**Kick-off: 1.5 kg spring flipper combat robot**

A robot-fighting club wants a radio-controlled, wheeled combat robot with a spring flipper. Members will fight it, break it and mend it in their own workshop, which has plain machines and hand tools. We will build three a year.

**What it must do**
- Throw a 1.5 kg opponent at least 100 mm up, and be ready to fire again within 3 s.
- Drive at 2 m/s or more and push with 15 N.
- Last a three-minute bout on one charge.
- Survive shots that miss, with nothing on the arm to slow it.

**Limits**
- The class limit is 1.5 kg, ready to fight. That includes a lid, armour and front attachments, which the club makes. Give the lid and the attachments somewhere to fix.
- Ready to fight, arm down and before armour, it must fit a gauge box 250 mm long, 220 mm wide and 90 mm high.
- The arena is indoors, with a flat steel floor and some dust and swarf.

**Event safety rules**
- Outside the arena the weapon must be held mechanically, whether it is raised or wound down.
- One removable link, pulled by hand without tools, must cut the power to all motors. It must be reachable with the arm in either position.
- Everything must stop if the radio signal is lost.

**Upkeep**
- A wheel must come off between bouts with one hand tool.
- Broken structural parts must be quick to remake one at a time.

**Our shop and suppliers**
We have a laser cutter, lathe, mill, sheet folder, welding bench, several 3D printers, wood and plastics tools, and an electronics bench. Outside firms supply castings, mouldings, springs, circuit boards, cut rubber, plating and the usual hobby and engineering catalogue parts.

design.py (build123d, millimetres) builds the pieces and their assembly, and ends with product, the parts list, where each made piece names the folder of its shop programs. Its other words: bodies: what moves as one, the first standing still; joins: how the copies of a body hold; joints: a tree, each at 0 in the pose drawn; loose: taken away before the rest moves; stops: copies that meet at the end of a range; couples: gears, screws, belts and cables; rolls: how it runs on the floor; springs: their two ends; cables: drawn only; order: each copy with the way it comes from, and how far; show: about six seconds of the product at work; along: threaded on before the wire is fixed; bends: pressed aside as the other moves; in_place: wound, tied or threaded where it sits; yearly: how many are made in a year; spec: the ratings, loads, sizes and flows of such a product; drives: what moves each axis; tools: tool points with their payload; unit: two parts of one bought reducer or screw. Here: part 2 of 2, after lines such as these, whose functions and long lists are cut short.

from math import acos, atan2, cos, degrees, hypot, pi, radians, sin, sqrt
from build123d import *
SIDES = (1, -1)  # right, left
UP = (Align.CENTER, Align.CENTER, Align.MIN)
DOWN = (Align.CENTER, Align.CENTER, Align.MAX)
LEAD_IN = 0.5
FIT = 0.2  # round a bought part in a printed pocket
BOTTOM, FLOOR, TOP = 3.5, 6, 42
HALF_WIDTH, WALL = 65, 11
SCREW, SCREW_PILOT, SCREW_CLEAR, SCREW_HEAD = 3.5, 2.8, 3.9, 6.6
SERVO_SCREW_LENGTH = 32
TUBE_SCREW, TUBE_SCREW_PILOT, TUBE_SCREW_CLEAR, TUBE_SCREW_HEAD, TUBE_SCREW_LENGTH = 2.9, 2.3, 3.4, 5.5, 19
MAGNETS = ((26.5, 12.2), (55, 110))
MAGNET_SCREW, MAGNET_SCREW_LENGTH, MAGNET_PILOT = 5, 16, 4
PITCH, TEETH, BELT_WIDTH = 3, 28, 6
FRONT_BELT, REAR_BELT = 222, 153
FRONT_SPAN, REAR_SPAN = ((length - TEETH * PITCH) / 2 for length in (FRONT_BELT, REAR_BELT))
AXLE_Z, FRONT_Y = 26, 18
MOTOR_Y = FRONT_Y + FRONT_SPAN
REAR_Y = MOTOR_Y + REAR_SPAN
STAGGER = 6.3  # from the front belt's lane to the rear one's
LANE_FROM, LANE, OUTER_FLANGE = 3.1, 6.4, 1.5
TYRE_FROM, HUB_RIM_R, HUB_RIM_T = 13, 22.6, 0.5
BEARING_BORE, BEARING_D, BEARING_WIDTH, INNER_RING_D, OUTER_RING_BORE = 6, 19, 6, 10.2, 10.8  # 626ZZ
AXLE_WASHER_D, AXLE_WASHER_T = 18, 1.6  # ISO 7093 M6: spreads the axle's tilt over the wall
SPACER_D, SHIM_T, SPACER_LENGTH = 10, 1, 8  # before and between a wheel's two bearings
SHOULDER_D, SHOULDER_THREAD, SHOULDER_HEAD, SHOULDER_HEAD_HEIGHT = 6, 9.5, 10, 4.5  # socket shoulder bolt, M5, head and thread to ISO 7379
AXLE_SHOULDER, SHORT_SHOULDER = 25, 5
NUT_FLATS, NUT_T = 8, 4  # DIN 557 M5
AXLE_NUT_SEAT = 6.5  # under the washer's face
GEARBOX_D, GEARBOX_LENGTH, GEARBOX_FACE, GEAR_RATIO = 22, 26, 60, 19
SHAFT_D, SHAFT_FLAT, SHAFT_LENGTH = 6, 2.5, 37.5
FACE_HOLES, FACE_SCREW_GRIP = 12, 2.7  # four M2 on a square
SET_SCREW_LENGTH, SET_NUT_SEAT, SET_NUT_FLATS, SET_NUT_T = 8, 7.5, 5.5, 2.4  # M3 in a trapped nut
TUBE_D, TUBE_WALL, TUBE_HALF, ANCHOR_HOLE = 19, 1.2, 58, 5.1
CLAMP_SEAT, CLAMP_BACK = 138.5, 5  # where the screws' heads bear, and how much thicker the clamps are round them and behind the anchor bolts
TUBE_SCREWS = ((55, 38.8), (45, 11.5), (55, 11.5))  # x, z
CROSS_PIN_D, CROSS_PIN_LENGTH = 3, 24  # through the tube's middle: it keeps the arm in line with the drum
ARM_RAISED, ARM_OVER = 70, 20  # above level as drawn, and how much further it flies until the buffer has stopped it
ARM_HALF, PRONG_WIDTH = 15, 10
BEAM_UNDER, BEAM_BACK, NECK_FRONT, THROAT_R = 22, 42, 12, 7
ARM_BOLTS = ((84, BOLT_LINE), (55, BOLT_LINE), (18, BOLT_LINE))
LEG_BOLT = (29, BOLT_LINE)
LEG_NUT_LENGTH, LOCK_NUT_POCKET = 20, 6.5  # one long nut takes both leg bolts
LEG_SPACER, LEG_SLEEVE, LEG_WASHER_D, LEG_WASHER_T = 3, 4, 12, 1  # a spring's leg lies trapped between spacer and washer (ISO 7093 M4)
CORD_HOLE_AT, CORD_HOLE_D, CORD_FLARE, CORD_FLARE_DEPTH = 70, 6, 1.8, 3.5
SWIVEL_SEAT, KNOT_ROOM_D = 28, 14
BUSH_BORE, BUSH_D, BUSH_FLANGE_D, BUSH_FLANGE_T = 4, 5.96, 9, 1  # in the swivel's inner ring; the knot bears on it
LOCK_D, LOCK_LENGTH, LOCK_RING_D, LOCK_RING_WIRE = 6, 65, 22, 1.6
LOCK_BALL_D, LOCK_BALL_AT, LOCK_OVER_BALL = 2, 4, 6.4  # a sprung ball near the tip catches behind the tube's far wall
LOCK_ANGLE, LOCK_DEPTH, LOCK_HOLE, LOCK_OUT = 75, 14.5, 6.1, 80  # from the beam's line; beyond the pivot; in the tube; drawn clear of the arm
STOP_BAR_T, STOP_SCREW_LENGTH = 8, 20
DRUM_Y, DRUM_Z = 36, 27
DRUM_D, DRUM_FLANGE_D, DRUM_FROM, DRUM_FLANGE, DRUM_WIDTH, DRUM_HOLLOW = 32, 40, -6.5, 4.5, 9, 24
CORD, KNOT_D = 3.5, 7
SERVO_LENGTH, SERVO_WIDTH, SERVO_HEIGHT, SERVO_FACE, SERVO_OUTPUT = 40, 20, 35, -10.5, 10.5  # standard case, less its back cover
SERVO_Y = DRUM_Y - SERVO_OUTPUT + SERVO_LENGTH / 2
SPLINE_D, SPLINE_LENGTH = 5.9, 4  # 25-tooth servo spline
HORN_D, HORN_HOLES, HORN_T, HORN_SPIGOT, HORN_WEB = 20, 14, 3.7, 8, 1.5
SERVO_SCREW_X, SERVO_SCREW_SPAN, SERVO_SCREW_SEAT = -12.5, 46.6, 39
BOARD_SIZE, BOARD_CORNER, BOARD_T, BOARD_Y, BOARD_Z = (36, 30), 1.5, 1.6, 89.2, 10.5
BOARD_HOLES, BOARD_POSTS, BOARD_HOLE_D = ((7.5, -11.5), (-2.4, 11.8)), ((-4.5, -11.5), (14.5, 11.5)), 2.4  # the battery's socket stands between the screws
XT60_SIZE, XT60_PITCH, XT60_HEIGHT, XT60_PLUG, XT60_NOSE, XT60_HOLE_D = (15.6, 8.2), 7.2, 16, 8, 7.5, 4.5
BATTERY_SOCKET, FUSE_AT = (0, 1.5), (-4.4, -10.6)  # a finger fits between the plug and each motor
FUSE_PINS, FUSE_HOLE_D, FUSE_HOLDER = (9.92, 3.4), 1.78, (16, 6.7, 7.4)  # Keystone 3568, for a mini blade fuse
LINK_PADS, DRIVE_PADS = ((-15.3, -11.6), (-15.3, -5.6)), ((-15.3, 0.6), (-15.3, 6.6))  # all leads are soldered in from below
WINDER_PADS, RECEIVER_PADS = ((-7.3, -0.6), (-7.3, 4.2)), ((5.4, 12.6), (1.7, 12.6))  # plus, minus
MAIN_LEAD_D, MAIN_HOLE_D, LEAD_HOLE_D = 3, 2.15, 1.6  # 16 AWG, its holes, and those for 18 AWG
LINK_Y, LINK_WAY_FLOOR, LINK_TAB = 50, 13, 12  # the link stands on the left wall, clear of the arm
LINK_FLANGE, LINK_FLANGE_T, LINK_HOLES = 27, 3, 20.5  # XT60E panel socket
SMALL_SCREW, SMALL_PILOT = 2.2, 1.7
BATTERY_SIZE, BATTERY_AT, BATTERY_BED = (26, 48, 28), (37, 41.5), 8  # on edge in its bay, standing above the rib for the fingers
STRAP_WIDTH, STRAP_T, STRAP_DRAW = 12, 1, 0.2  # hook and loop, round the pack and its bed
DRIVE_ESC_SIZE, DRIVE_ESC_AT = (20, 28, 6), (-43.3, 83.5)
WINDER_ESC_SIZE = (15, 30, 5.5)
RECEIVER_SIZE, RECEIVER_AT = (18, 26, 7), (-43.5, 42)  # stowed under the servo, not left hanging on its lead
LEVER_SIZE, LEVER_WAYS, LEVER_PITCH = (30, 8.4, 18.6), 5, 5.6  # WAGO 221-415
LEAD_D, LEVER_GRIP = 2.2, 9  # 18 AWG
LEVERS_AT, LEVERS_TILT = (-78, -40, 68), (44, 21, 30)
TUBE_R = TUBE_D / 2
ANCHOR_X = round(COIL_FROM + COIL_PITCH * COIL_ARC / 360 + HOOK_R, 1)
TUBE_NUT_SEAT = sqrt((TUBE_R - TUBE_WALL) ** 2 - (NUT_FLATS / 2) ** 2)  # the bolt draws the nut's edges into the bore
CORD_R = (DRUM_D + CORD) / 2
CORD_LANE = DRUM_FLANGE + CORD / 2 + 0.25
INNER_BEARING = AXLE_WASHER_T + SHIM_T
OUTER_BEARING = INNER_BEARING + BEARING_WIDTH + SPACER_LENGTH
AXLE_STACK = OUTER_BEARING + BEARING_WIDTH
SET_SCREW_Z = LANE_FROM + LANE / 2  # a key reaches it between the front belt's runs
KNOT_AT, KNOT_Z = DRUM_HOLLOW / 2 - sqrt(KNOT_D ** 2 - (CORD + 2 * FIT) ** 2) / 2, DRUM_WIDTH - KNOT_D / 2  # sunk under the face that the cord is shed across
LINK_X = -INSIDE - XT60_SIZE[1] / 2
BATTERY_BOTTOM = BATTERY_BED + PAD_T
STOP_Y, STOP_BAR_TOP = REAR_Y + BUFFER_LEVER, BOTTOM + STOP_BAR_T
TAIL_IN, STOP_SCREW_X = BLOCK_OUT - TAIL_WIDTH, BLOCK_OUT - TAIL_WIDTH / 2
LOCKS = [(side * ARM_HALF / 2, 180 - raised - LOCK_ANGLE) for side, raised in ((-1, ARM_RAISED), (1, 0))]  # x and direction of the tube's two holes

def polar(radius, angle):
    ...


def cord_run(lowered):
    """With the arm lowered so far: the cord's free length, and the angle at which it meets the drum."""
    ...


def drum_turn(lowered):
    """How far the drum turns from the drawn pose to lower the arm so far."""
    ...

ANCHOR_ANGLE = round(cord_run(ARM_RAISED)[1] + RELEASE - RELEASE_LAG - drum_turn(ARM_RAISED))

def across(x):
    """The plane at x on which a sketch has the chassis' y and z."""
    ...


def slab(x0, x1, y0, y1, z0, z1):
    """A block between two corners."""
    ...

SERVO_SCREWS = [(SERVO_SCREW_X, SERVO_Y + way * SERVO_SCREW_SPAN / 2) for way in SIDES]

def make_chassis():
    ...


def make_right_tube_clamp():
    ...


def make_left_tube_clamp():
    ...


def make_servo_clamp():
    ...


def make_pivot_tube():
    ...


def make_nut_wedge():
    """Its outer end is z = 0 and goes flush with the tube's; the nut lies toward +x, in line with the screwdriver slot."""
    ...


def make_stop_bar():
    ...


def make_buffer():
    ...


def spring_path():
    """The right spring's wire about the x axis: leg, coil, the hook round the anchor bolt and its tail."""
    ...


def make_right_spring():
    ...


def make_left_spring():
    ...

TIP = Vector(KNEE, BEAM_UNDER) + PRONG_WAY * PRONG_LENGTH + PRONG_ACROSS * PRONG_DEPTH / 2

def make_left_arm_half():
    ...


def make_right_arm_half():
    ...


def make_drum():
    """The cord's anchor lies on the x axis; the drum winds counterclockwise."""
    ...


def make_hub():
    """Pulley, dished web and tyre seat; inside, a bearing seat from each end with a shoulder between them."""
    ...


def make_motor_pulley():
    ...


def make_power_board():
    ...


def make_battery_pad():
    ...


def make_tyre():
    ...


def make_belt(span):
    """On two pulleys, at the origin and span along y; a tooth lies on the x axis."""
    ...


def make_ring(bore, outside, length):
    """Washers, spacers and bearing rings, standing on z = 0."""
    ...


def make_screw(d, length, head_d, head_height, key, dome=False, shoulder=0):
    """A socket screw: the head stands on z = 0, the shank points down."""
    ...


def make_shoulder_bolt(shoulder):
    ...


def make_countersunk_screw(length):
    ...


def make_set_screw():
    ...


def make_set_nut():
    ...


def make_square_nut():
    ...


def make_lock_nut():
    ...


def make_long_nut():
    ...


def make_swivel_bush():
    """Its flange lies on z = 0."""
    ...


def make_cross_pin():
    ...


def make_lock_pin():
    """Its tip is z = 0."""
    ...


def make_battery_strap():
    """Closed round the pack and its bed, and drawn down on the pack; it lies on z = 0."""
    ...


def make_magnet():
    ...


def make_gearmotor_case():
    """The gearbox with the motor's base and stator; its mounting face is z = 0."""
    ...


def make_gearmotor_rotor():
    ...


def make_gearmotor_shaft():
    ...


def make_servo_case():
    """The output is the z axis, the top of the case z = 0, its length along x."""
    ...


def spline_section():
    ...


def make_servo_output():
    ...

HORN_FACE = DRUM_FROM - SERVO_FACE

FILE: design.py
def make_servo_horn():
    with BuildPart() as horn:
        with Locations((0, 0, HORN_FACE)):
            Cylinder(HORN_D / 2, HORN_T, align=DOWN)
            Cylinder(HORN_SPIGOT / 2, HORN_WEB, align=UP)
        extrude(spline_section(), SPLINE_LENGTH, mode=Mode.SUBTRACT)
        Hole(3.2 / 2)
        with PolarLocations(HORN_HOLES / 2, 4, 45):
            Hole(3 / 2)
    return horn.part


def make_knot():
    with BuildPart() as knot:
        Sphere(KNOT_D / 2)
    return knot.part


def make_sleeved(size, corner):
    """A pack or a board in its heat-shrink sleeve, lying on z = 0."""
    with BuildPart() as unit:
        Box(*size, align=UP)
        fillet(unit.edges().filter_by(Axis.Y), corner)
    return unit.part


def make_controller(size):
    """A brushless controller: insulating pad and board, rows of transistors, processor and a lying capacitor."""
    width, length, height = size
    with BuildPart() as controller:
        with BuildSketch():
            RectangleRounded(width, length, 1)
        extrude(amount=height - 2.5)
        with Locations((0, 2, height - 2.5)):
            with GridLocations(4.2, 4.2, int(width / 4.6), 3):
                Box(3.3, 3.3, 1, align=UP)
        with Locations((0, -9, height - 2.5)):
            Box(5, 5, 1, align=UP)
        with Locations((0, length / 2 - 3.5, height - 2.5)):
            Cylinder(2.5, width - 4, rotation=(0, 90, 0))
    return controller.part


def xt60_section(inset=0):
    """The keyed outline of an XT60 housing, or of its mouth and nose."""
    with BuildSketch() as section:
        Rectangle(*(size - 2 * inset for size in XT60_SIZE))
        chamfer(section.vertices().group_by(Axis.X)[-1], 2.5 - inset / 2)
    return section.sketch


def make_xt60_socket(flange=False):
    """Its mouth is z = 0; the panel type has a flange there."""
    with BuildPart() as socket:
        extrude(xt60_section(), -XT60_HEIGHT)
        if flange:
            with BuildSketch():
                RectangleRounded(LINK_FLANGE, XT60_SIZE[1], 2)
                with GridLocations(LINK_HOLES, 0, 2, 1):
                    Circle(1.25, mode=Mode.SUBTRACT)
            extrude(amount=-LINK_FLANGE_T)
        extrude(xt60_section(1), -XT60_NOSE - LEAD_IN, mode=Mode.SUBTRACT)
    return socket.part


def make_xt60_plug(tab=False):
    """It stands on the socket's mouth at z = 0; the link's pins are bridged inside a moulded pull tab."""
    with BuildPart() as plug:
        extrude(xt60_section(), XT60_PLUG)
        extrude(xt60_section(0.98), -XT60_NOSE)
        if tab:
            with Locations((0, 0, XT60_PLUG)):
                Box(XT60_SIZE[0] - 2, 4, LINK_TAB - 3, align=UP)
            with Locations((0, 0, XT60_PLUG + LINK_TAB - 3)):
                Cylinder(3, XT60_SIZE[0] - 2, rotation=(0, 90, 0))
    return plug.part


def make_fuse_holder():
    with BuildPart() as holder:
        Box(*FUSE_HOLDER, align=UP)
        with Locations((0, 0, FUSE_HOLDER[2])):
            with GridLocations(8.1, 0, 2, 1):
                Box(3, 0.78, 7, align=DOWN, mode=Mode.SUBTRACT)
    return holder.part


def make_fuse():
    """A mini blade fuse; its body stands on z = 0."""
    with BuildPart() as fuse:
        Box(10.9, 3.8, 8.8, align=UP)
        with GridLocations(8.1, 0, 2, 1):
            Box(2.8, 0.82, 6.5, align=DOWN)
    return fuse.part


def make_lever_connector():
    """Its back is z = 0, the wires come from below, the levers lie toward +y."""
    width, height, depth = LEVER_SIZE
    with BuildPart() as connector:
        add(slab(-width / 2, width / 2, 0, height - 1, -depth, 0))
        fillet(connector.edges().filter_by(Axis.Z).group_by(Axis.Y)[-1], 0.8)
        with Locations((0, height - 1, -3)):
            with GridLocations(LEVER_PITCH, 0, LEVER_WAYS, 1):
                Box(LEVER_PITCH - 1, 2, depth - 3, align=DOWN)
        with Locations((0, height / 2, 0)):
            with GridLocations(LEVER_PITCH, 0, LEVER_WAYS, 1):
                Box(3.4, 3.6, 2, align=DOWN, mode=Mode.SUBTRACT)
        with Locations((0, height / 2 - 0.5, -depth)):
            with GridLocations(LEVER_PITCH, 0, LEVER_WAYS, 1):
                Cylinder(2, 3, align=UP, mode=Mode.SUBTRACT)
                Cylinder(LEAD_D / 2 - 0.1, LEVER_GRIP, align=UP, mode=Mode.SUBTRACT)  # its spring closes on the wire
    return connector.part


def make_winder_lead(points, connector, way):
    """From the winder controller, over the front left pillar, into a lever connector."""
    mouth, stop = lever_way(connector, way)
    with BuildPart() as wire:
        with BuildLine():
            Spline(*points, mouth, tangents=((0, -1, 0), LEVER_IN))
            Line(mouth, stop)
        with BuildSketch(Plane(points[0], z_dir=(0, -1, 0))):
            Circle(LEAD_D / 2)
        sweep()
    return wire.part


# Places


def point(place, x=0, y=0, z=0):
    return tuple(round(v, 3) for v in (place * Pos(x, y, z)).position)


def lever_way(connector, way):
    """Just outside that way of a lever connector, and where the wire ends in it."""
    x = (way - LEVER_WAYS // 2) * LEVER_PITCH
    return [point(LEVERS[connector], x, LEVER_SIZE[1] / 2 - 0.5, z - LEVER_SIZE[2]) for z in (-1, LEVER_GRIP)]


def outward(side, x, y, z=AXLE_Z):
    """On an axis across the robot: z points out to that side, x up."""
    return Location(Plane((side * x, y, z), x_dir=(0, 0, 1), z_dir=(side, 0, 0)))


PIVOT = Pos(0, REAR_Y, AXLE_Z)
ARM = Location(Plane((0, REAR_Y, AXLE_Z), x_dir=(0, *polar(1, 180 - ARM_RAISED)), z_dir=(-1, 0, 0)))
SWIVEL = ARM * Pos(CORD_HOLE_AT, SWIVEL_SEAT, 0) * Rot(-90, 0, 0)
SERVO = Location(across(SERVO_FACE)) * Pos(DRUM_Y, DRUM_Z)
HORN = SERVO * Rot(0, 0, ANCHOR_ANGLE)
DRUM = HORN * Pos(0, 0, HORN_FACE)
BOARD = Pos(0, BOARD_Y, BOARD_Z)
LEVERS = [Pos(*LEVERS_AT) * Rot(*LEVERS_TILT) * Rot(0, 0, turn) for turn in (0, 180)]
MOTORS = [outward(side, GEARBOX_FACE, MOTOR_Y) for side in SIDES]
PULLEYS = [outward(side, HALF_WIDTH, MOTOR_Y) for side in SIDES]
AXLES = [outward(side, x, y) for x, y in ((HALF_WIDTH, FRONT_Y), (HALF_WIDTH + STAGGER, REAR_Y)) for side in SIDES]
WHEELS = [axle * Rot(0, 0, turn) for axle, turn in zip(AXLES, (0, 0, 180 / TEETH, 180 / TEETH))]
BELT_X = HALF_WIDTH + LANE_FROM + LANE / 2
ANCHORS = [PIVOT * Pos(side * ANCHOR_X, 0, 0) * Rot(-90, 0, 0) for side in SIDES]
LEG_BOLTS = [ARM * Pos(*LEG_BOLT) * Rot(turn, 0, 0) for turn in (180, 0)]
MAGNET_PLACES = [Pos(side * x, y, BOTTOM) * Rot(180, 0, 0) for x, y in MAGNETS for side in SIDES]
LEVER_IN = tuple(LEVERS[0].z_axis.direction)
WINDER_ESC_X, WINDER_ESC_FRONT = SERVO_FACE - SERVO_HEIGHT - 1.7, SERVO_Y - WINDER_ESC_SIZE[1] / 2
RED_LEAD = [(WINDER_ESC_X, WINDER_ESC_FRONT, 25), (-48, 21, 31), (-50.5, 16.5, 42), (-56, 11, 50), (-65, 1, 53), (-74, -12, 52)]
BLACK_LEAD = [(WINDER_ESC_X, WINDER_ESC_FRONT, 29.5), (-48.5, 23.5, 34), (-51.5, 21, 44), (-58, 17, 53), (-69, 5, 57), (-78, -11, 57)]
SOCKETS = [BOARD * Pos(*BATTERY_SOCKET, BOARD_T + XT60_HEIGHT) * Rot(0, 0, 90), Pos(LINK_X, LINK_Y, TOP) * Rot(0, 0, 90)]
FUSE = BOARD * Pos(*FUSE_AT, BOARD_T)
LOCK = PIVOT * Pos(LOCKS[0][0], 0, 0) * Rot(LOCKS[0][1] - 90, 0, 0) * Pos(0, 0, -LOCK_DEPTH)
NUT_WEDGES = [Location(Plane((side * TUBE_HALF, REAR_Y, AXLE_Z), x_dir=(0, 1, 0), z_dir=(-side, 0, 0))) for side in SIDES]

if __name__ == "__main__":
    hub, tyre, pulley, nut, knot = make_hub(), make_tyre(), make_motor_pulley(), make_square_nut(), make_knot()
    inner_ring, outer_ring = make_ring(BEARING_BORE, INNER_RING_D, BEARING_WIDTH), make_ring(OUTER_RING_BORE, BEARING_D, BEARING_WIDTH)
    spacer, sleeve = make_ring(SHOULDER_D + FIT, SPACER_D, SPACER_LENGTH), make_ring(4.2, SHOULDER_D, LEG_SLEEVE)
    leg_spacer, leg_washer = make_ring(4.2, 9, LEG_SPACER), make_ring(4.3, LEG_WASHER_D, LEG_WASHER_T)
    axle_washer, shim = make_ring(6.4, AXLE_WASHER_D, AXLE_WASHER_T), make_ring(SHOULDER_D + FIT, SPACER_D, SHIM_T)
    axle_bolt, short_bolt = make_shoulder_bolt(AXLE_SHOULDER), make_shoulder_bolt(SHORT_SHOULDER)
    gearbox, rotor, shaft = make_gearmotor_case(), make_gearmotor_rotor(), make_gearmotor_shaft()
    front_belt, rear_belt = make_belt(FRONT_SPAN), make_belt(REAR_SPAN)
    tube_screw, servo_screw = make_screw(TUBE_SCREW, TUBE_SCREW_LENGTH, TUBE_SCREW_HEAD, 2.4, 2.5, dome=True), make_screw(SCREW, SERVO_SCREW_LENGTH, SCREW_HEAD, 2.9, 3, dome=True)
    motor_screw = make_screw(2, 6, 3.8, 2, 1.5)
    board_screw, link_screw = (make_screw(SMALL_SCREW, length, 4.2, 1.8, 1.5, dome=True) for length in (6.5, 9.5))
    arm_bolt, leg_bolt = (make_screw(4, length, 7.6, 2.2, 2.5, dome=True) for length in (2 * ARM_HALF, 20))
    drum_screw = make_screw(3, 8, 5.7, 1.65, 2, dome=True)
    magnet_screw, stop_screw = make_countersunk_screw(MAGNET_SCREW_LENGTH), make_countersunk_screw(STOP_SCREW_LENGTH)
    magnet, set_screw, set_nut, lock_nut = make_magnet(), make_set_screw(), make_set_nut(), make_lock_nut()
    nut_wedge, lever_connector = make_nut_wedge(), make_lever_connector()

    assembly = Compound(children=[
        Location() * make_chassis(),  # Chassis-1
        *[place * magnet for place in MAGNET_PLACES],  # Magnet
        *[place * magnet_screw for place in MAGNET_PLACES],  # Magnet screw
        *[axle * Pos(0, 0, -AXLE_NUT_SEAT) * Rot(180, 0, 45) * nut for axle in AXLES],  # Axle nut
        *[axle * axle_washer for axle in AXLES],  # Axle washer
        *[axle * Pos(0, 0, AXLE_WASHER_T) * shim for axle in AXLES],  # Axle shim
        *[axle * Pos(0, 0, INNER_BEARING + BEARING_WIDTH) * spacer for axle in AXLES],  # Spacer
        *[axle * Pos(0, 0, z) * inner_ring for z in (OUTER_BEARING, INNER_BEARING) for axle in AXLES],  # Wheel bearing inner ring
        *[axle * Pos(0, 0, z) * outer_ring for z in (OUTER_BEARING, INNER_BEARING) for axle in AXLES],  # Wheel bearing outer ring
        *[axle * Pos(0, 0, AXLE_STACK) * axle_bolt for axle in AXLES],  # Axle bolt
        *[wheel * hub for wheel in WHEELS],  # Hub
        *[axle * Pos(0, 0, TYRE_FROM) * tyre for axle in AXLES],  # Tyre
        *[motor * gearbox for motor in MOTORS],  # Gearmotor case
        *[motor * rotor for motor in MOTORS],  # Gearmotor rotor
        *[motor * shaft for motor in MOTORS],  # Gearmotor shaft
        *[motor * Pos(0, 0, FACE_SCREW_GRIP) * hole * motor_screw for motor in MOTORS for hole in GridLocations(FACE_HOLES, FACE_HOLES, 2, 2)],  # Motor screw
        *[place * pulley for place in PULLEYS],  # Motor pulley
        *[place * Pos(SHAFT_FLAT + SET_SCREW_LENGTH, 0, SET_SCREW_Z) * Rot(0, 90, 0) * set_screw for place in PULLEYS],  # Set screw
        *[place * Pos(SET_NUT_SEAT, 0, SET_SCREW_Z) * Rot(0, -90, 0) * set_nut for place in PULLEYS],  # Set screw nut
        *[outward(1, side * BELT_X, MOTOR_Y) * front_belt for side in SIDES],  # Front belt
        *[outward(-1, -side * (BELT_X + STAGGER), MOTOR_Y) * rear_belt for side in SIDES],  # Rear belt
        PIVOT * make_pivot_tube(),  # Pivot tube-1
        PIVOT * Rot(-90, 0, 0) * Pos(0, 0, -CROSS_PIN_LENGTH / 2) * make_cross_pin(),  # Cross pin-1
        Location() * make_right_tube_clamp(),  # Right tube clamp-1
        Location() * make_left_tube_clamp(),  # Left tube clamp-1
        *[Pos(side * x, CLAMP_SEAT, z) * Rot(-90, 0, 0) * tube_screw for side in SIDES for x, z in TUBE_SCREWS],  # Tube clamp screw
        PIVOT * make_right_spring(),  # Right torsion spring-1
        PIVOT * make_left_spring(),  # Left torsion spring-1
        *[anchor * Pos(0, 0, TUBE_R + SHORT_SHOULDER) * short_bolt for anchor in ANCHORS],  # Anchor bolt
        *[anchor * Pos(0, 0, TUBE_NUT_SEAT) * Rot(180, 0, 0) * nut for anchor in ANCHORS],  # Tube nut
        *[place * nut_wedge for place in NUT_WEDGES],  # Nut wedge
        Pos(0, STOP_Y, BOTTOM) * make_stop_bar(),  # Stop bar-1
        *[Pos(side * STOP_SCREW_X, STOP_Y, BOTTOM) * Rot(180, 0, 0) * stop_screw for side in SIDES],  # Stop bar screw
        Pos(0, STOP_Y, STOP_BAR_TOP) * make_buffer(),  # Buffer-1
        LOCK * make_lock_pin(),  # Lock pin-1
        ARM * make_right_arm_half(),  # Right arm half-1
        ARM * make_left_arm_half(),  # Left arm half-1
        *[ARM * Pos(*at, -ARM_HALF) * Rot(180, 0, 0) * arm_bolt for at in ARM_BOLTS],  # Arm bolt
        *[ARM * Pos(*at, ARM_HALF - LOCK_NUT_POCKET) * lock_nut for at in ARM_BOLTS],  # Arm lock nut
        *[place * Pos(0, 0, ARM_HALF + LEG_SPACER + LEG_SLEEVE + LEG_WASHER_T) * leg_bolt for place in LEG_BOLTS],  # Leg bolt
        *[place * Pos(0, 0, ARM_HALF + LEG_SPACER + LEG_SLEEVE) * leg_washer for place in LEG_BOLTS],  # Leg washer
        *[place * Pos(0, 0, ARM_HALF + LEG_SPACER) * sleeve for place in LEG_BOLTS],  # Leg sleeve
        *[place * Pos(0, 0, ARM_HALF) * leg_spacer for place in LEG_BOLTS],  # Leg spacer
        ARM * Pos(*LEG_BOLT) * make_long_nut(),  # Leg nut-1
        SWIVEL * outer_ring,  # Swivel bearing outer ring-1
        SWIVEL * inner_ring,  # Swivel bearing inner ring-1
        SWIVEL * Pos(0, 0, BEARING_WIDTH) * make_swivel_bush(),  # Swivel bush-1
        SWIVEL * Pos(0, 0, BEARING_WIDTH + BUSH_FLANGE_T + sqrt(KNOT_D ** 2 - BUSH_BORE ** 2) / 2) * knot,  # Cord knot-1
        DRUM * Pos(KNOT_AT, 0, KNOT_Z) * knot,  # Cord knot-2
        SERVO * make_servo_case(),  # Servo case-1
        HORN * make_servo_output(),  # Servo output-1
        HORN * make_servo_horn(),  # Servo horn-1
        DRUM * Pos(0, 0, HORN_WEB) * drum_screw,  # Horn screw-1
        DRUM * make_drum(),  # Drum-1
        *[DRUM * Pos(0, 0, DRUM_FLANGE) * hole * drum_screw for hole in PolarLocations(HORN_HOLES / 2, 4, 45)],  # Drum screw
        Location() * make_servo_clamp(),  # Servo clamp-1
        *[Pos(x, y, SERVO_SCREW_SEAT) * servo_screw for x, y in SERVO_SCREWS],  # Servo clamp screw
        outward(-1, SERVO_HEIGHT - SERVO_FACE, SERVO_Y, DRUM_Z) * make_controller(WINDER_ESC_SIZE),  # Winder controller-1
        Pos(*DRIVE_ESC_AT, FLOOR) * make_controller(DRIVE_ESC_SIZE),  # Drive controller-1
        Pos(*RECEIVER_AT, FLOOR) * make_sleeved(RECEIVER_SIZE, 1.5),  # Receiver-1
        BOARD * make_power_board(),  # Power board-1
        *[BOARD * Pos(*at, BOARD_T) * board_screw for at in BOARD_HOLES],  # Board screw
        SOCKETS[0] * make_xt60_socket(),  # Battery socket-1
        SOCKETS[1] * make_xt60_socket(flange=True),  # Link socket-1
        *[SOCKETS[1] * hole * link_screw for hole in GridLocations(LINK_HOLES, 0, 2, 1)],  # Link socket screw
        SOCKETS[0] * make_xt60_plug(),  # Battery plug-1
        SOCKETS[1] * make_xt60_plug(tab=True),  # Power link-1
        FUSE * make_fuse_holder(),  # Fuse holder-1
        FUSE * Pos(0, 0, FUSE_HOLDER[2]) * make_fuse(),  # Fuse-1
        Pos(*BATTERY_AT, BATTERY_BED) * make_battery_pad(),  # Battery pad-1
        Pos(*BATTERY_AT, BATTERY_BOTTOM) * make_sleeved(BATTERY_SIZE, 3),  # Battery-1
        Pos(*BATTERY_AT, BOTTOM) * make_battery_strap(),  # Battery strap-1
        *[place * lever_connector for place in LEVERS],  # Lever connector
        Location() * make_winder_lead(RED_LEAD, 1, 0),  # Red winder lead-1
        Location() * make_winder_lead(BLACK_LEAD, 0, 4),  # Black winder lead-1
    ])


# The product


def copies(name, *numbers):
    return [f"{name}-{n}" for n in numbers]


def thread(male, d, pitch, start, end):
    return {"male": male, "d": d, "pitch": pitch, "from": list(start), "to": list(end)}


def shoulder_bolt(shoulder, grade, material, finish):
    return {"bought": f"socket shoulder bolt 6 x {shoulder}, M5, {grade}, with a nylon locking patch", "finish": finish, "material": material,
            "threads": [thread(True, 5, 0.8, (0, 0, -shoulder), (0, 0, -shoulder - SHOULDER_THREAD))]}


def countersunk_screw(length):
    return {"bought": f"countersunk thread-forming screw for plastics {MAGNET_SCREW} x {length}", "finish": "zinc steel", "material": "mild steel S235",
            "threads": [thread(True, MAGNET_SCREW, -2.2, (0, 0, -MAGNET_SCREW / 2), (0, 0, -length))]}


def lead(d, finish, *points, start=None, end=None):
    """A wire on the chassis that runs smoothly through the points."""
    at = [Vector(*p) for p in points]
    ways = [(at[min(k + 1, len(at) - 1)] - at[k] if k + 1 < len(at) else at[k] - at[k - 1]).normalized() + (at[k] - at[k - 1] if k else at[1] - at[0]).normalized() for k in range(len(at))]
    ways[0], ways[-1] = Vector(*start) if start else ways[0], Vector(*end) if end else ways[-1]
    return {"d": d, "finish": finish, "through": [["frame", list(p), list(way.normalized())] for p, way in zip(at, ways)]}


ORANGE, RED = "#ff7a1a plastic", "#c8202f plastic"
SQUARE_NUT = {"bought": "square nut DIN 557 M5", "finish": "zinc steel", "material": "mild steel S235", "threads": [thread(False, 5, 0.8, (0, 0, 0), (0, 0, NUT_T))]}
GEARMOTOR = "brushless outrunner motor 1806, 1400 kV, 16 V 12 A, with 22 mm planetary gearbox 19:1"
WINDER = "brushless servo 70 kg cm with metal gearbox, converted to continuous rotation"
WHEEL_NAMES = ("front right wheel", "front left wheel", "rear right wheel", "rear left wheel")
SIDE_NAMES = ("right", "left")
X, Y, Z = [1, 0, 0], [0, 1, 0], [0, 0, 1]
LEFTWARD, FORWARD, DOWNWARD = [-1, 0, 0], [0, -1, 0], [0, 0, -1]
BLACK_WIRE, RED_WIRE, WHITE_WIRE = "black rubber", "#e0392b rubber", "white rubber"
ARM_BACK = [0, *polar(1, 90 - ARM_RAISED)]
ARM_UNDER = [-v for v in ARM_BACK]
LOCK_WAY = [0, *polar(1, LOCKS[0][1])]


def on_drum(angle):
    y, z = polar(CORD_R, angle)
    return ["drum", [DRUM_FROM + CORD_LANE, DRUM_Y + y, DRUM_Z + z], [0, *polar(1, angle + 90)]]


def spring(side, name):
    leg, _, _, tail = spring_path()
    ends = [point(PIVOT, side * p.X, p.Y, p.Z) for p in (tail @ 1, leg @ 0)]
    return {"copy": name, "from": ["frame", ends[0]], "to": ["arm", ends[1]]}


def motor_lead(side, k):
    """Phase k: across the body ahead of the springs, round a slack loop on the left wall, and down to the drive controller."""
    layer, lane = side < 0, 1.7 * k
    z, drop_x, drop_y = TOP + 3.5 + 1.7 * layer, -51.2 + 1.8 * layer, 74 - lane
    out = (0, *polar(1, 60 - 9 * k))
    start = point(Pos(side * (GEARBOX_FACE - GEARBOX_LENGTH - 0.8), MOTOR_Y, AXLE_Z), *(v * (GEARBOX_D / 2 + 0.5) for v in out))
    if side > 0:
        run = [(25, 98 + lane, 41.5), (0, 97.5 + lane, 42 + k), (-22, 94.5 + lane, 42.5), (-38, 90 + lane, 44)]
    else:
        run = [(-36 - k / 2, 96 + 1.2 * lane, 45), (-45 - k, 91 + lane, 48.2)]
    loop = [(-56 + x, 80.5 + y, z) for x, y in (polar(6.5 + lane, angle) for angle in (100, 160, 215, 265))]
    return lead(1.4, BLACK_WIRE, start, *run, *loop, (drop_x, drop_y, 39.5), (drop_x, drop_y, FLOOR + 3.5), start=out, end=DOWNWARD)


def pad(at):
    return point(BOARD, *at, -1.5)


def link_pin(way):
    return point(SOCKETS[1], way * XT60_PITCH / 2, 0, -XT60_HEIGHT)


def battery_pin(way):
    return point(SOCKETS[0], way * XT60_PITCH / 2, 0, XT60_PLUG)


DRIVE_ESC_EDGE, DRIVE_ESC_FRONT = DRIVE_ESC_AT[0] + DRIVE_ESC_SIZE[0] / 2, DRIVE_ESC_AT[1] - DRIVE_ESC_SIZE[1] / 2
RECEIVER_FRONT, RECEIVER_REAR = (RECEIVER_AT[1] + way * RECEIVER_SIZE[1] / 2 for way in (-1, 1))
WINCH_RATIO = round(ARM_RAISED / drum_turn(ARM_RAISED), 3)
BATTERY_SIDE = BATTERY_AT[0] - BATTERY_SIZE[0] / 2


def wheel_steps(n):
    out, back = (X, LEFTWARD) if n % 2 else (LEFTWARD, X)
    return [
        {"group": f"wheel {n}", "steps": [
            {"put": [f"Hub-{n}"]},
            {"put": [f"Wheel bearing outer ring-{n}", f"Wheel bearing inner ring-{n}"], "from": out, "travel": 20},
            {"put": [f"Tyre-{n}"], "from": out, "travel": 20},
            {"put": [f"Spacer-{n}"], "from": back, "travel": 20},
            {"put": [f"Wheel bearing outer ring-{n + 4}", f"Wheel bearing inner ring-{n + 4}"], "from": back, "travel": 20},
            {"put": [f"Axle shim-{n}"], "from": back, "travel": 10},
            {"put": [f"Axle washer-{n}"], "from": back, "travel": 10},
        ]},
        {"put": [f"@wheel {n}"], "from": out, "travel": 40},
        {"put": [f"Axle bolt-{n}"], "from": out, "travel": 40},
    ]


product = {
    "name": "1.5 kg spring flipper combat robot",
    "yearly": 3,
    "pieces": {
        "Chassis": {"folder": "chassis", "material": "ABS", "finish": ORANGE},
        "Right tube clamp": {"folder": "right_tube_clamp", "material": "ABS", "finish": ORANGE},
        "Left tube clamp": {"folder": "left_tube_clamp", "material": "ABS", "finish": ORANGE},
        "Servo clamp": {"folder": "servo_clamp", "material": "ABS", "finish": ORANGE},
        "Right arm half": {"folder": "right_arm_half", "material": "ABS", "finish": ORANGE},
        "Left arm half": {"folder": "left_arm_half", "material": "ABS", "finish": ORANGE},
        "Drum": {"folder": "drum", "material": "PLA", "finish": RED},
        "Hub": {"folder": "hub", "material": "PLA", "finish": RED},
        "Motor pulley": {"folder": "motor_pulley", "material": "PETG", "finish": RED},
        "Pivot tube": {"folder": "pivot_tube", "material": "aluminium 6061-T6", "finish": "aluminium"},
        "Nut wedge": {"folder": "nut_wedge", "material": "ABS", "finish": ORANGE},
        "Stop bar": {"folder": "stop_bar", "material": "aluminium 6061-T6", "finish": "aluminium"},
        "Buffer": {"folder": "buffer", "material": "rubber NR", "finish": "black rubber"},
        "Right torsion spring": {"folder": "right_spring", "material": "spring steel", "finish": "steel"},
        "Left torsion spring": {"folder": "left_spring", "material": "spring steel", "finish": "steel"},
        "Power board": {"folder": "power_board", "material": "FR4", "finish": "green plastic"},
        "Battery pad": {"folder": "battery_pad", "material": "foam", "finish": "black foam"},
        "Tyre": {"bought": "ribbed robot tyre 52 x 12.5", "material": "rubber", "finish": "#737c80 rubber", "grams": 9},
        "Front belt": {"bought": f"toothed belt HTD {FRONT_BELT}-3M-6, 3 mm pitch", "material": "rubber CR", "finish": "#38383a rubber", "grams": 3.3},
        "Rear belt": {"bought": f"toothed belt HTD {REAR_BELT}-3M-6, 3 mm pitch", "material": "rubber CR", "finish": "#38383a rubber", "grams": 2.3},
        "Wheel bearing inner ring": {"bought": "BEARING 626"},
        "Wheel bearing outer ring": {"bought": "BEARING 626"},
        "Swivel bearing inner ring": {"bought": "BEARING 626"},
        "Swivel bearing outer ring": {"bought": "BEARING 626"},
        "Spacer": {"bought": f"aluminium spacer 6.2 x {SPACER_D} x {SPACER_LENGTH}", "material": "aluminium 6061-T6", "finish": "aluminium"},
        "Axle shim": {"bought": f"shim washer 6.2 x {SPACER_D} x {SHIM_T}", "material": "stainless steel 304", "finish": "stainless steel"},
        "Axle washer": {"bought": f"large washer 6.4 x {AXLE_WASHER_D} x {AXLE_WASHER_T}, ISO 7093", "material": "mild steel S235", "finish": "zinc steel"},
        "Axle bolt": shoulder_bolt(AXLE_SHOULDER, "class 12.9", "alloy steel 42CrMo4", "blackened steel"),
        "Anchor bolt": shoulder_bolt(SHORT_SHOULDER, "A4-80", "stainless steel 316", "stainless steel"),
        "Leg bolt": {"bought": "ISO7380 M4x20", "finish": "blackened steel"},
        "Leg washer": {"bought": f"large washer 4.3 x {LEG_WASHER_D} x {LEG_WASHER_T}, ISO 7093", "material": "mild steel S235", "finish": "blackened steel"},
        "Leg sleeve": {"bought": f"steel spacer 4.2 x 6 x {LEG_SLEEVE}", "material": "stainless steel 304", "finish": "stainless steel"},
        "Axle nut": SQUARE_NUT,
        "Tube nut": SQUARE_NUT,
        "Leg nut": {"bought": f"hexagon coupling nut M4 x {LEG_NUT_LENGTH}", "material": "mild steel S235", "finish": "zinc steel",
                    "threads": [thread(False, 4, 0.7, (0, 0, -LEG_NUT_LENGTH / 2), (0, 0, LEG_NUT_LENGTH / 2))]},
        "Cross pin": {"bought": f"ISO2338 {CROSS_PIN_D}x{CROSS_PIN_LENGTH}"},
        "Lock pin": {"bought": f"locking pin {LOCK_D} x {LOCK_LENGTH} with a pull ring and a sprung detent ball, {LOCK_OVER_BALL} over the ball, hardened to 38 HRC", "material": "alloy steel 42CrMo4", "finish": "zinc steel"},
        "Leg spacer": {"bought": f"steel spacer 4.2 x 9 x {LEG_SPACER}", "material": "stainless steel 304", "finish": "stainless steel"},
        "Swivel bush": {"bought": f"flanged bush {BUSH_BORE} x 6 x {BEARING_WIDTH}, flange {BUSH_FLANGE_D} x {BUSH_FLANGE_T}", "material": "brass C360", "finish": "brass"},
        "Arm bolt": {"bought": "ISO7380 M4x30", "finish": "stainless steel"},
        "Arm lock nut": {"bought": "ISO10511 M4"},
        "Tube clamp screw": {"bought": f"TAPPING {TUBE_SCREW}x{TUBE_SCREW_LENGTH}"},
        "Servo clamp screw": {"bought": f"TAPPING {SCREW}x{SERVO_SCREW_LENGTH}"},
        "Board screw": {"bought": "TAPPING 2.2x6.5"},
        "Link socket screw": {"bought": "TAPPING 2.2x9.5"},
        # Motor, set, horn, drum and leg screws are bought with a nylon locking patch; an adhesive would craze the ABS
        "Motor screw": {"bought": "ISO4762 M2x6"},
        "Set screw": {"bought": f"ISO4026 M3x{SET_SCREW_LENGTH}"},
        "Set screw nut": {"bought": "ISO4032 M3"},
        "Horn screw": {"bought": "ISO7380 M3x8"},
        "Drum screw": {"bought": "ISO7380 M3x8"},
        "Magnet": {"bought": "neodymium magnet N42 20 x 5 with a countersunk hole", "finish": "nickel", "material": "steel", "grams": 10},
        "Magnet screw": countersunk_screw(MAGNET_SCREW_LENGTH),
        "Stop bar screw": countersunk_screw(STOP_SCREW_LENGTH),

        "Gearmotor case": {"bought": GEARMOTOR, "finish": "black paint", "material": "steel", "grams": 50,
                           "threads": [thread(False, 2, 0.4, (x, y, 0), (x, y, -4)) for x in (-FACE_HOLES / 2, FACE_HOLES / 2) for y in (-FACE_HOLES / 2, FACE_HOLES / 2)]},
        "Gearmotor rotor": {"bought": GEARMOTOR, "finish": "#2e3032 paint", "material": "steel", "grams": 10},
        "Gearmotor shaft": {"bought": GEARMOTOR, "finish": "steel", "material": "steel", "grams": 10},
        "Servo case": {"bought": WINDER, "finish": "#26262a paint", "material": "aluminium", "grams": 70},
        "Servo output": {"bought": WINDER, "finish": "steel", "material": "steel", "grams": 2.3, "threads": [thread(False, 3, 0.5, (0, 0, SPLINE_LENGTH), (0, 0, SPLINE_LENGTH - 8))]},
        "Servo horn": {"bought": "aluminium disc horn, 25-tooth spline", "finish": "aluminium", "material": "aluminium 6061-T6",
                       "threads": [thread(False, 3, 0.5, (*polar(HORN_HOLES / 2, a), HORN_FACE), (*polar(HORN_HOLES / 2, a), HORN_FACE - HORN_T)) for a in range(45, 360, 90)]},
        "Cord knot": {"bought": "stopper knot in the 3.5 mm parachute cord", "finish": "#1560b0 fabric", "material": "fabric", "grams": 0.3},
        "Winder controller": {"bought": "brushless speed controller 35 A, 2 to 4 cells", "finish": "#b9b6ab plastic", "material": "FR4", "grams": 7},
        "Drive controller": {"bought": "dual brushless speed controller 2 x 20 A, 2 to 4 cells", "finish": "black plastic", "material": "FR4", "grams": 10},
        "Receiver": {"bought": "four-channel 2.4 GHz radio receiver 5 V", "finish": "#0a78be plastic", "material": "PVC", "grams": 5},
        "Battery": {"bought": "lithium polymer battery 4S 15.2 V 0.66 Ah 90C", "finish": "#55585c plastic", "material": "PVC", "grams": 68},
        "Battery strap": {"bought": f"hook-and-loop battery strap {STRAP_WIDTH} x 200", "finish": "#2a2a2c fabric", "material": "fabric", "grams": 2},
        "Battery socket": {"bought": "XT60 board socket 30 A", "finish": "black plastic", "material": "PA6", "grams": 3.5},
        "Link socket": {"bought": "XT60E panel socket 30 A", "finish": "black plastic", "material": "PA6", "grams": 4},
        "Battery plug": {"bought": "XT60 plug 30 A", "finish": "black plastic", "material": "PA6", "grams": 3.5},
        "Power link": {"bought": "XT60 removable link with a pull tab, the main switch, 30 A", "finish": "#e0392b plastic", "material": "PA6", "grams": 5},
        "Fuse holder": {"bought": "Keystone 3568 mini blade fuse holder 30 A", "finish": "black plastic", "material": "PA6", "grams": 1.5},
        "Fuse": {"bought": "mini blade fuse 25 A", "finish": "#e6e0d2 plastic", "material": "PA6", "grams": 0.5},
        "Lever connector": {"bought": "WAGO 221-415 five-way lever connector 32 A", "finish": "#dcd8d4 plastic", "material": "PC", "grams": 4},
        "Red winder lead": {"bought": "silicone wire 18 AWG, red", "finish": RED_WIRE, "material": "silicone"},
        "Black winder lead": {"bought": "silicone wire 18 AWG, black", "finish": BLACK_WIRE, "material": "silicone"},
    },
    "bodies": {
        "frame": ["Chassis-1"],
        "arm": ["Right arm half-1", "Left arm half-1", "Right torsion spring-1", "Left torsion spring-1", "Swivel bearing outer ring-1", *copies("Arm bolt", 1, 2, 3), *copies("Arm lock nut", 1, 2, 3),
                "Leg nut-1", *[f"Leg {part}-{n}" for part in ("bolt", "washer", "sleeve", "spacer") for n in (1, 2)]],
        "lock pin": ["Lock pin-1"],
        "swivel": ["Swivel bearing inner ring-1", "Swivel bush-1", "Cord knot-1"],
        "drum": ["Drum-1", "Servo output-1", "Servo horn-1", "Horn screw-1", "Cord knot-2", *copies("Drum screw", 1, 2, 3, 4)],
        **{f"{name} drive": [f"Gearmotor shaft-{n}", f"Motor pulley-{n}", f"Set screw-{n}", f"Set screw nut-{n}"] for n, name in enumerate(SIDE_NAMES, 1)},
        **{f"{name} rotor": [f"Gearmotor rotor-{n}"] for n, name in enumerate(SIDE_NAMES, 1)},
        **{name: [f"Hub-{n}", f"Tyre-{n}", *copies("Wheel bearing outer ring", n, n + 4)] for n, name in enumerate(WHEEL_NAMES, 1)},
    },
    "joins": [
        *[[ring, f"Hub-{n}", "press"] for n in (1, 2, 3, 4) for ring in copies("Wheel bearing outer ring", n, n + 4)],
        *[[f"Tyre-{n}", f"Hub-{n}", "press"] for n in (1, 2, 3, 4)],
        ["Pivot tube-1", "Right tube clamp-1", "clamp"],
        ["Pivot tube-1", "Left tube clamp-1", "clamp"],
        ["Cross pin-1", "Pivot tube-1", "press"],
        ["Swivel bush-1", "Swivel bearing inner ring-1", "glue"],  # retaining compound
        ["Buffer-1", "Stop bar-1", "glue"],
        ["Winder controller-1", "Servo case-1", "solder"],
        *[[f"{colour} winder lead-1", "Winder controller-1", "solder"] for colour in ("Red", "Black")],
        ["Lever connector-1", "Black winder lead-1", "clamp"],
        ["Lever connector-2", "Red winder lead-1", "clamp"],
        *[[unit, "Chassis-1", "glue"] for unit in ("Drive controller-1", "Receiver-1")],  # double-sided tape
        ["Battery pad-1", "Chassis-1", "glue"],  # self-adhesive
        ["Battery strap-1", "Battery-1", "tie"],
        *[[part, "Power board-1", "solder"] for part in ("Battery socket-1", "Fuse holder-1")],
        ["Fuse-1", "Fuse holder-1", "press"],  # held by its sprung contacts, and pulled by hand
        ["Battery plug-1", "Battery socket-1", "press"],  # held by its sprung contacts, and pulled by hand
        ["Power link-1", "Link socket-1", "press"],  # held by its sprung contacts, and pulled by hand
    ],
    "joints": [
        {"name": "lock pin", "type": "slide", "on": "frame", "moves": "lock pin", "at": point(LOCK), "axis": LOCK_WAY, "range": [0, LOCK_OUT], "loose": True},
        {"name": "arm", "type": "hinge", "on": "frame", "moves": "arm", "at": point(PIVOT), "axis": X, "range": [-ARM_OVER, ARM_RAISED]},
        {"name": "swivel", "type": "hinge", "on": "arm", "moves": "swivel", "at": point(SWIVEL), "axis": ARM_BACK},
        {"name": "drum", "type": "hinge", "on": "frame", "moves": "drum", "at": point(DRUM), "axis": X},
        *[{"name": f"{name} {part}", "type": "hinge", "on": "frame", "moves": f"{name} {part}", "at": point(motor), "axis": X} for name, motor in zip(SIDE_NAMES, MOTORS) for part in ("drive", "rotor")],
        *[{"name": name, "type": "hinge", "on": "frame", "moves": name, "at": point(axle, z=(INNER_BEARING + AXLE_STACK) / 2), "axis": X} for name, axle in zip(WHEEL_NAMES, AXLES)],
    ],
    "stops": [{"joint": "arm", "at": -ARM_OVER, "between": ["Right arm half-1", "Buffer-1"]}],
    "bends": [["Buffer-1", f"{name} arm half-1"] for name in ("Right", "Left")],
    "couples": [
        {"follows": "arm", "drive": "drum", "ratio": WINCH_RATIO, "cable": True},
        *[{"follows": f"{end} {name} wheel", "drive": f"{name} drive", "between": [f"Hub-{first + n}", f"Motor pulley-{n}"], "belt": f"{end.capitalize()} belt-{n}"}
          for end, first in (("front", 0), ("rear", 2)) for n, name in enumerate(SIDE_NAMES, 1)],
        *[{"follows": f"{name} rotor", "drive": f"{name} drive", "ratio": GEAR_RATIO, "between": [f"Gearmotor rotor-{n}", f"Gearmotor shaft-{n}"], "unit": True} for n, name in enumerate(SIDE_NAMES, 1)],
    ],
    "drives": [
        {"joint": "drum", "by": ["Servo case-1", "Servo output-1"], "rated": 3.4, "peak": 6.9, "speed": 420},
        *[{"joint": f"{name} drive", "by": [f"Gearmotor case-{n}", f"Gearmotor shaft-{n}"], "rated": 0.3, "peak": 0.9, "speed": 6000} for n, name in enumerate(SIDE_NAMES, 1)],
    ],
    "tools": [{"on": "Right arm half-1", "at": point(ARM, TIP.X, TIP.Y, PRONG_WIDTH / 2 - ARM_HALF), "payload_kg": 1.5}],
    "rolls": {"along": FORWARD, "wheels": [[name, f"Tyre-{n}"] for n, name in enumerate(WHEEL_NAMES, 1)], "driven_by": "front right wheel"},
    "springs": [spring(1, "Right torsion spring-1"), spring(-1, "Left torsion spring-1")],
    # 15.2 V, 17 A when pushing and winding at once, 27 A at most: battery, XT60 plug, 25 A blade fuse, removable link (the stop: pulled, it cuts all drives), all in 16 AWG; then
    #   16 AWG pair to the drive controller (2 x 7 A when the wheels slip, 2 x 12 A at most), and from it three phase leads to each gearmotor;
    #   18 AWG pairs through the lever connectors to the winder controller (3 A), which is soldered to the servo's three motor pins.
    # 5 V, 0.1 A: the power board's regulator to the receiver; channels 1 and 2 to the drive controller, 3 to the winder controller.
    # No encoder, brake or sensor: all three motors run sensorless, and stop when the signal is lost.
    # The stick winds with too little throttle to pull the cord past the landed arm; gear friction and a small command hold it there, and a button adds the throttle that fires.
    # The winder's duty is limited to 50% for its 8.4 V motor. The pack has no guard of its own: the controllers are set to cut off at 3.3 V a cell.
    # Outside the arena the lock pin holds the arm.
    "cables": [
        {"d": CORD, "finish": "#1560b0 fabric", "through": [
            ["arm", point(SWIVEL, z=BEARING_WIDTH + BUSH_FLANGE_T + 1), ARM_UNDER],
            ["arm", point(ARM, CORD_HOLE_AT, BEAM_UNDER), on_drum(cord_run(0)[1])[2]],
            on_drum(cord_run(0)[1]), on_drum(ANCHOR_ANGLE - 15),
            ["drum", point(DRUM, KNOT_AT + KNOT_D / 2 - 0.5, 0, KNOT_Z), [0, *polar(1, ANCHOR_ANGLE + 180)]]]},
        *[motor_lead(side, k) for side in SIDES for k in range(3)],
        lead(MAIN_LEAD_D, RED_WIRE, (BATTERY_SIDE + 0.5, 59, 38.2), (14, 62.5, 40.5), (5, 69.5, 44.3), (0.8, 77.5, 45.4), battery_pin(-1), start=LEFTWARD, end=DOWNWARD),
        lead(MAIN_LEAD_D, BLACK_WIRE, (BATTERY_SIDE + 0.5, 62.5, 38.2), (15.5, 66, 40.5), (8.5, 73.5, 44), (3.4, 85, 45.4), battery_pin(1), start=LEFTWARD, end=DOWNWARD),
        *[lead(MAIN_LEAD_D, colour, pad(at), (-24, BOARD_Y + at[1] - 1, 8), (DRIVE_ESC_EDGE, BOARD_Y + at[1] - 3, 8), start=(-1, 0, -0.3), end=LEFTWARD) for colour, at in zip((RED_WIRE, BLACK_WIRE), DRIVE_PADS)],
        lead(MAIN_LEAD_D, RED_WIRE, link_pin(-1), (-56.2, 47.2, 19), (-50, 50.3, 15.3), (-44.5, 57, 15.1), (-43.3, 65, 15.2), (-40.3, 72, 15.1), (-33, 75.3, 13.4), (-24, 76.3, 9.8), pad(LINK_PADS[0]),
             start=DOWNWARD, end=(1, 0.1, 0.2)),
        lead(MAIN_LEAD_D, RED_WIRE, link_pin(1), (-56.5, 54, 19.5), (-51.2, 56.8, 15.6), (-47.2, 62.5, 15.2), (-45.8, 70, 15.3), (-41, 76.3, 15), (-33, 78.5, 12.1), (-24, 81, 8.6), pad(LINK_PADS[1]),
             start=DOWNWARD, end=(1, 0.3, 0.2)),
        lead(LEAD_D, RED_WIRE, pad(WINDER_PADS[0]), (-11, 95, 8), (-17, 99, 8.5), (-25, 99, 11), (-33, 97.5, 12.8), (-39, 91, 13.2), (-40, 82, 11.9), (-39.6, 74, 11.8), (-39.4, 66, 11.9), (-39.3, 57, 14.2), (-39.3, 42, 14.4),
             (-44.5, 33.3, 14.6), (-52.2, 30.5, 22), (-52.4, 30, 30), (-52.4, 30, 41), (-59, 28, 49), (-76, 16, 56), (-84, -2, 53), (-88, -16, 46), *lever_way(1, 2), start=(-0.4, 1, -0.3), end=LEVER_IN),
        lead(LEAD_D, BLACK_WIRE, pad(WINDER_PADS[1]), (-10.5, 98.3, 8), (-17, 101.4, 8.5), (-25, 101.4, 11), (-34, 99.7, 13), (-41.2, 92, 13.3), (-42.3, 82, 11.9), (-41.9, 74, 11.8), (-41.7, 66, 11.9), (-41.6, 56.5, 14.2),
             (-41.7, 43, 14.4), (-46, 35.5, 14.9), (-52.2, 33.5, 22), (-52.4, 33, 30), (-52.4, 33, 41), (-59, 31, 50), (-76, 19, 60), (-88, -2, 58), (-92, -13, 52), *lever_way(0, 2), start=(-0.5, 1, -0.3), end=LEVER_IN),
        *[lead(1.2, colour, (WINDER_ESC_X - shift, WINDER_ESC_FRONT, 21), (-46 - shift, 18, 25), (-41.5 - shift, 7, 28.5), (-41.3 - shift, -1, 27.5), (-41.3 - shift, -4, 22), (-41.3 - shift, 2, 17.5),
               (-41.3 - shift, 15, 17), (-42 - shift, 22, 12), (-42 - shift, RECEIVER_FRONT, 9.5), start=FORWARD, end=Y) for colour, shift in ((BLACK_WIRE, 0), (WHITE_WIRE, 1.5))],
        *[lead(1.2, colour, (x, RECEIVER_REAR, 8.5), (x, DRIVE_ESC_FRONT, 8)) for colour, x in ((BLACK_WIRE, -45.5), (WHITE_WIRE, -44), ("yellow rubber", -42.5))],
        *[lead(1.2, colour, pad(at), (0, 105 + 1.3 * k, 7), (-9, 104.6, 7 + 1.4 * k), (-18, 103.6, 7 + 1.4 * k), (-27, 103.6, 11 + 1.4 * k), (-36, 102 + 0.3 * k, 13 + 1.4 * k), (-44.5 - 1.4 * k, 93, 13.2), (-46 - 1.4 * k, 84, 11.6),
               (-46 - 1.4 * k, 64, 11.2), (-46 - 1.4 * k, RECEIVER_REAR, 10.5), start=(-0.3, 1, -0.6), end=FORWARD) for k, (colour, at) in enumerate(zip((BLACK_WIRE, RED_WIRE), RECEIVER_PADS[::-1]))],
    ],
    "order": [
        {"put": ["Chassis-1"]},
        {"put": copies("Magnet", 1, 2, 3, 4), "from": DOWNWARD, "travel": 10},
        {"put": copies("Magnet screw", 1, 2, 3, 4), "from": DOWNWARD, "travel": 20},
        # A soldering iron smears each pocket's rim over its nut; the smear isn't drawn
        {"put": ["Axle nut-1"], "path": [[-12, 0, 0], [0, 12, 0], [0, 0, 30]]},
        {"put": ["Axle nut-2"], "path": [[12, 0, 0], [0, 12, 0], [0, 0, 30]]},
        {"put": ["Axle nut-3"], "path": [[-15, 0, 0], [0, 25, 0]]},
        {"put": ["Axle nut-4"], "path": [[15, 0, 0], [0, 25, 0]]},
        {"put": ["Drive controller-1"], "from": Z, "travel": 40},
        {"put": ["Receiver-1"], "from": Z, "travel": 40},
        {"put": ["Gearmotor case-1", "Gearmotor rotor-1", "Gearmotor shaft-1"], "path": [[-46, 0, 0], [0, 0, 35]]},
        {"put": ["Gearmotor case-2", "Gearmotor rotor-2", "Gearmotor shaft-2"], "path": [[38.3, 0, 0], [0, 0, 35]]},
        {"put": copies("Motor screw", 1, 2, 3, 4), "from": X, "travel": 15},
        {"put": copies("Motor screw", 5, 6, 7, 8), "from": LEFTWARD, "travel": 15},
        *[step for n, out, back in ((1, X, LEFTWARD), (2, LEFTWARD, X)) for step in (
            {"group": f"pulley {n}", "steps": [{"put": [f"Motor pulley-{n}"]}, {"put": [f"Set screw nut-{n}"], "from": back, "travel": 15}]},
            {"put": [f"@pulley {n}"], "from": out, "travel": 40})],
        {"put": copies("Set screw", 1, 2), "from": Z, "travel": 20},
        *[step for n in (1, 2, 3, 4) for step in wheel_steps(n)],
        {"put": copies("Front belt", 1, 2), "in_place": "threaded"},
        {"put": copies("Rear belt", 1, 2), "in_place": "threaded"},
        {"group": "power board", "steps": [{"put": ["Power board-1"]}, {"put": ["Battery socket-1", "Fuse holder-1"], "from": Z, "travel": 10}]},
        {"put": ["@power board"], "from": Z, "travel": 40},
        {"put": copies("Board screw", 1, 2), "from": Z, "travel": 40},
        {"put": ["Fuse-1"], "from": Z, "travel": 30},
        {"put": ["Link socket-1"], "from": Z, "travel": 25},
        {"put": copies("Link socket screw", 1, 2), "from": Z, "travel": 20},
        {"group": "winder", "steps": [
            {"put": ["Servo case-1", "Servo output-1"]},
            {"put": ["Winder controller-1"], "from": LEFTWARD, "travel": 10},
            {"put": ["Servo horn-1"], "from": X, "travel": 10},
            {"put": ["Horn screw-1"], "from": X, "travel": 15},
            {"put": ["Drum-1"], "from": X, "travel": 10},
            {"put": copies("Drum screw", 1, 2, 3, 4), "from": X, "travel": 20},
        ]},
        {"put": ["@winder"], "from": Z, "travel": 40},
        {"put": ["Servo clamp-1"], "from": Z, "travel": 30},
        {"put": copies("Servo clamp screw", 1, 2), "from": Z, "travel": 40},
        {"group": "flipper", "steps": [
            {"group": "left half", "steps": [
                {"put": ["Left arm half-1"]},
                {"put": ["Leg nut-1"], "from": X, "travel": 15},
                {"group": "swivel", "steps": [{"put": ["Swivel bearing outer ring-1", "Swivel bearing inner ring-1"]}, {"put": ["Swivel bush-1"], "from": ARM_BACK, "travel": 10}]},
                {"put": ["@swivel"], "from": X, "travel": 15},
                {"put": copies("Arm lock nut", 1, 2, 3), "from": LEFTWARD, "travel": 10},
            ]},
            {"put": ["Pivot tube-1"]},
            {"put": ["Cross pin-1"], "from": Y, "travel": 25},
            {"put": ["@left half"], "from": LEFTWARD, "travel": 70},
            {"put": ["Right arm half-1"], "from": X, "travel": 70},
            {"put": copies("Arm bolt", 1, 2, 3), "from": X, "travel": 35},
            {"put": ["Right torsion spring-1"], "from": X, "travel": 50},
            {"put": ["Left torsion spring-1"], "from": LEFTWARD, "travel": 50},
            *[step for n, out in ((1, X), (2, LEFTWARD)) for step in (
                {"group": f"tube nut {n}", "steps": [{"put": [f"Nut wedge-{n}"]}, {"put": [f"Tube nut-{n}"], "from": Y, "travel": 10}]},
                {"put": [f"@tube nut {n}"], "from": out, "travel": 25},
                {"put": [f"Anchor bolt-{n}"], "from": Y, "travel": 20},
                {"put": [f"Leg spacer-{n}"], "from": Y, "travel": 15},
                {"put": [f"Leg sleeve-{n}"], "from": out, "travel": 15},
                {"put": [f"Leg washer-{n}"], "from": out, "travel": 15},
                {"put": [f"Leg bolt-{n}"], "from": out, "travel": 25})],
        ]},
        {"put": ["@flipper"], "from": Y, "travel": 65},
        {"put": ["Right tube clamp-1", "Left tube clamp-1"], "from": Y, "travel": 45},
        {"put": copies("Tube clamp screw", 1, 2, 3, 4, 5, 6), "from": Y, "travel": 25},
        {"put": ["Lock pin-1"], "from": LOCK_WAY, "travel": LOCK_OUT},
        {"group": "arm stop", "steps": [{"put": ["Stop bar-1"]}, {"put": ["Buffer-1"], "from": Z, "travel": 10}]},
        {"put": ["@arm stop"], "from": Y, "travel": 30},
        {"put": copies("Stop bar screw", 1, 2), "from": DOWNWARD, "travel": 25},
        {"put": copies("Cord knot", 1, 2), "in_place": "tied"},
        {"put": ["Battery pad-1"], "from": Z, "travel": 40},
        {"put": ["Battery-1"], "from": Z, "travel": 40},
        {"put": ["Battery strap-1"], "in_place": "threaded"},
        {"put": ["Red winder lead-1", "Black winder lead-1"], "in_place": "threaded"},
        {"put": ["Lever connector-1"], "from": LEVER_IN, "travel": 25},
        {"put": ["Lever connector-2"], "from": LEVER_IN, "travel": 25},
        {"put": ["Battery plug-1"], "from": Z, "travel": 30},
        {"put": ["Power link-1"], "from": Z, "travel": 30},
    ],
    "spec": {
        "grams": 1150,  # an estimate: the 1.5 kg class less lid, armour and front attachments, which aren't fitted
        "volts": 15.2, "watts": 60, "run_hours": 0.05,  # the mean draw in a bout of three minutes
        "loads": [
            {"on": "Right arm half-1", "newtons": 40, "way": DOWNWARD, "at": point(ARM, TIP.X, TIP.Y, PRONG_WIDTH / 2 - ARM_HALF)},
            {"on": "Drum-1", "newtons": 390, "way": Y, "at": [DRUM_FROM + CORD_LANE, DRUM_Y, DRUM_Z + DRUM_D / 2]},
            {"on": "Stop bar-1", "newtons": 1100, "way": DOWNWARD, "at": [0, STOP_Y, STOP_BAR_TOP]},
        ],
    },
    "show": [
        {"move": {"lock pin": LOCK_OUT}, "seconds": 0.5},
        {"move": {"drum": round(drum_turn(ARM_RAISED))}, "seconds": 1.6},
        {"move": {"right drive": 440, "left drive": 440}, "seconds": 1.2},
        {"move": {"drum": int(-ARM_OVER / WINCH_RATIO)}, "seconds": 0.05},
        {"move": {"right drive": 0, "left drive": 0}, "seconds": 1.5},
        {"move": {"drum": 0}, "seconds": 0.8},
    ],
}
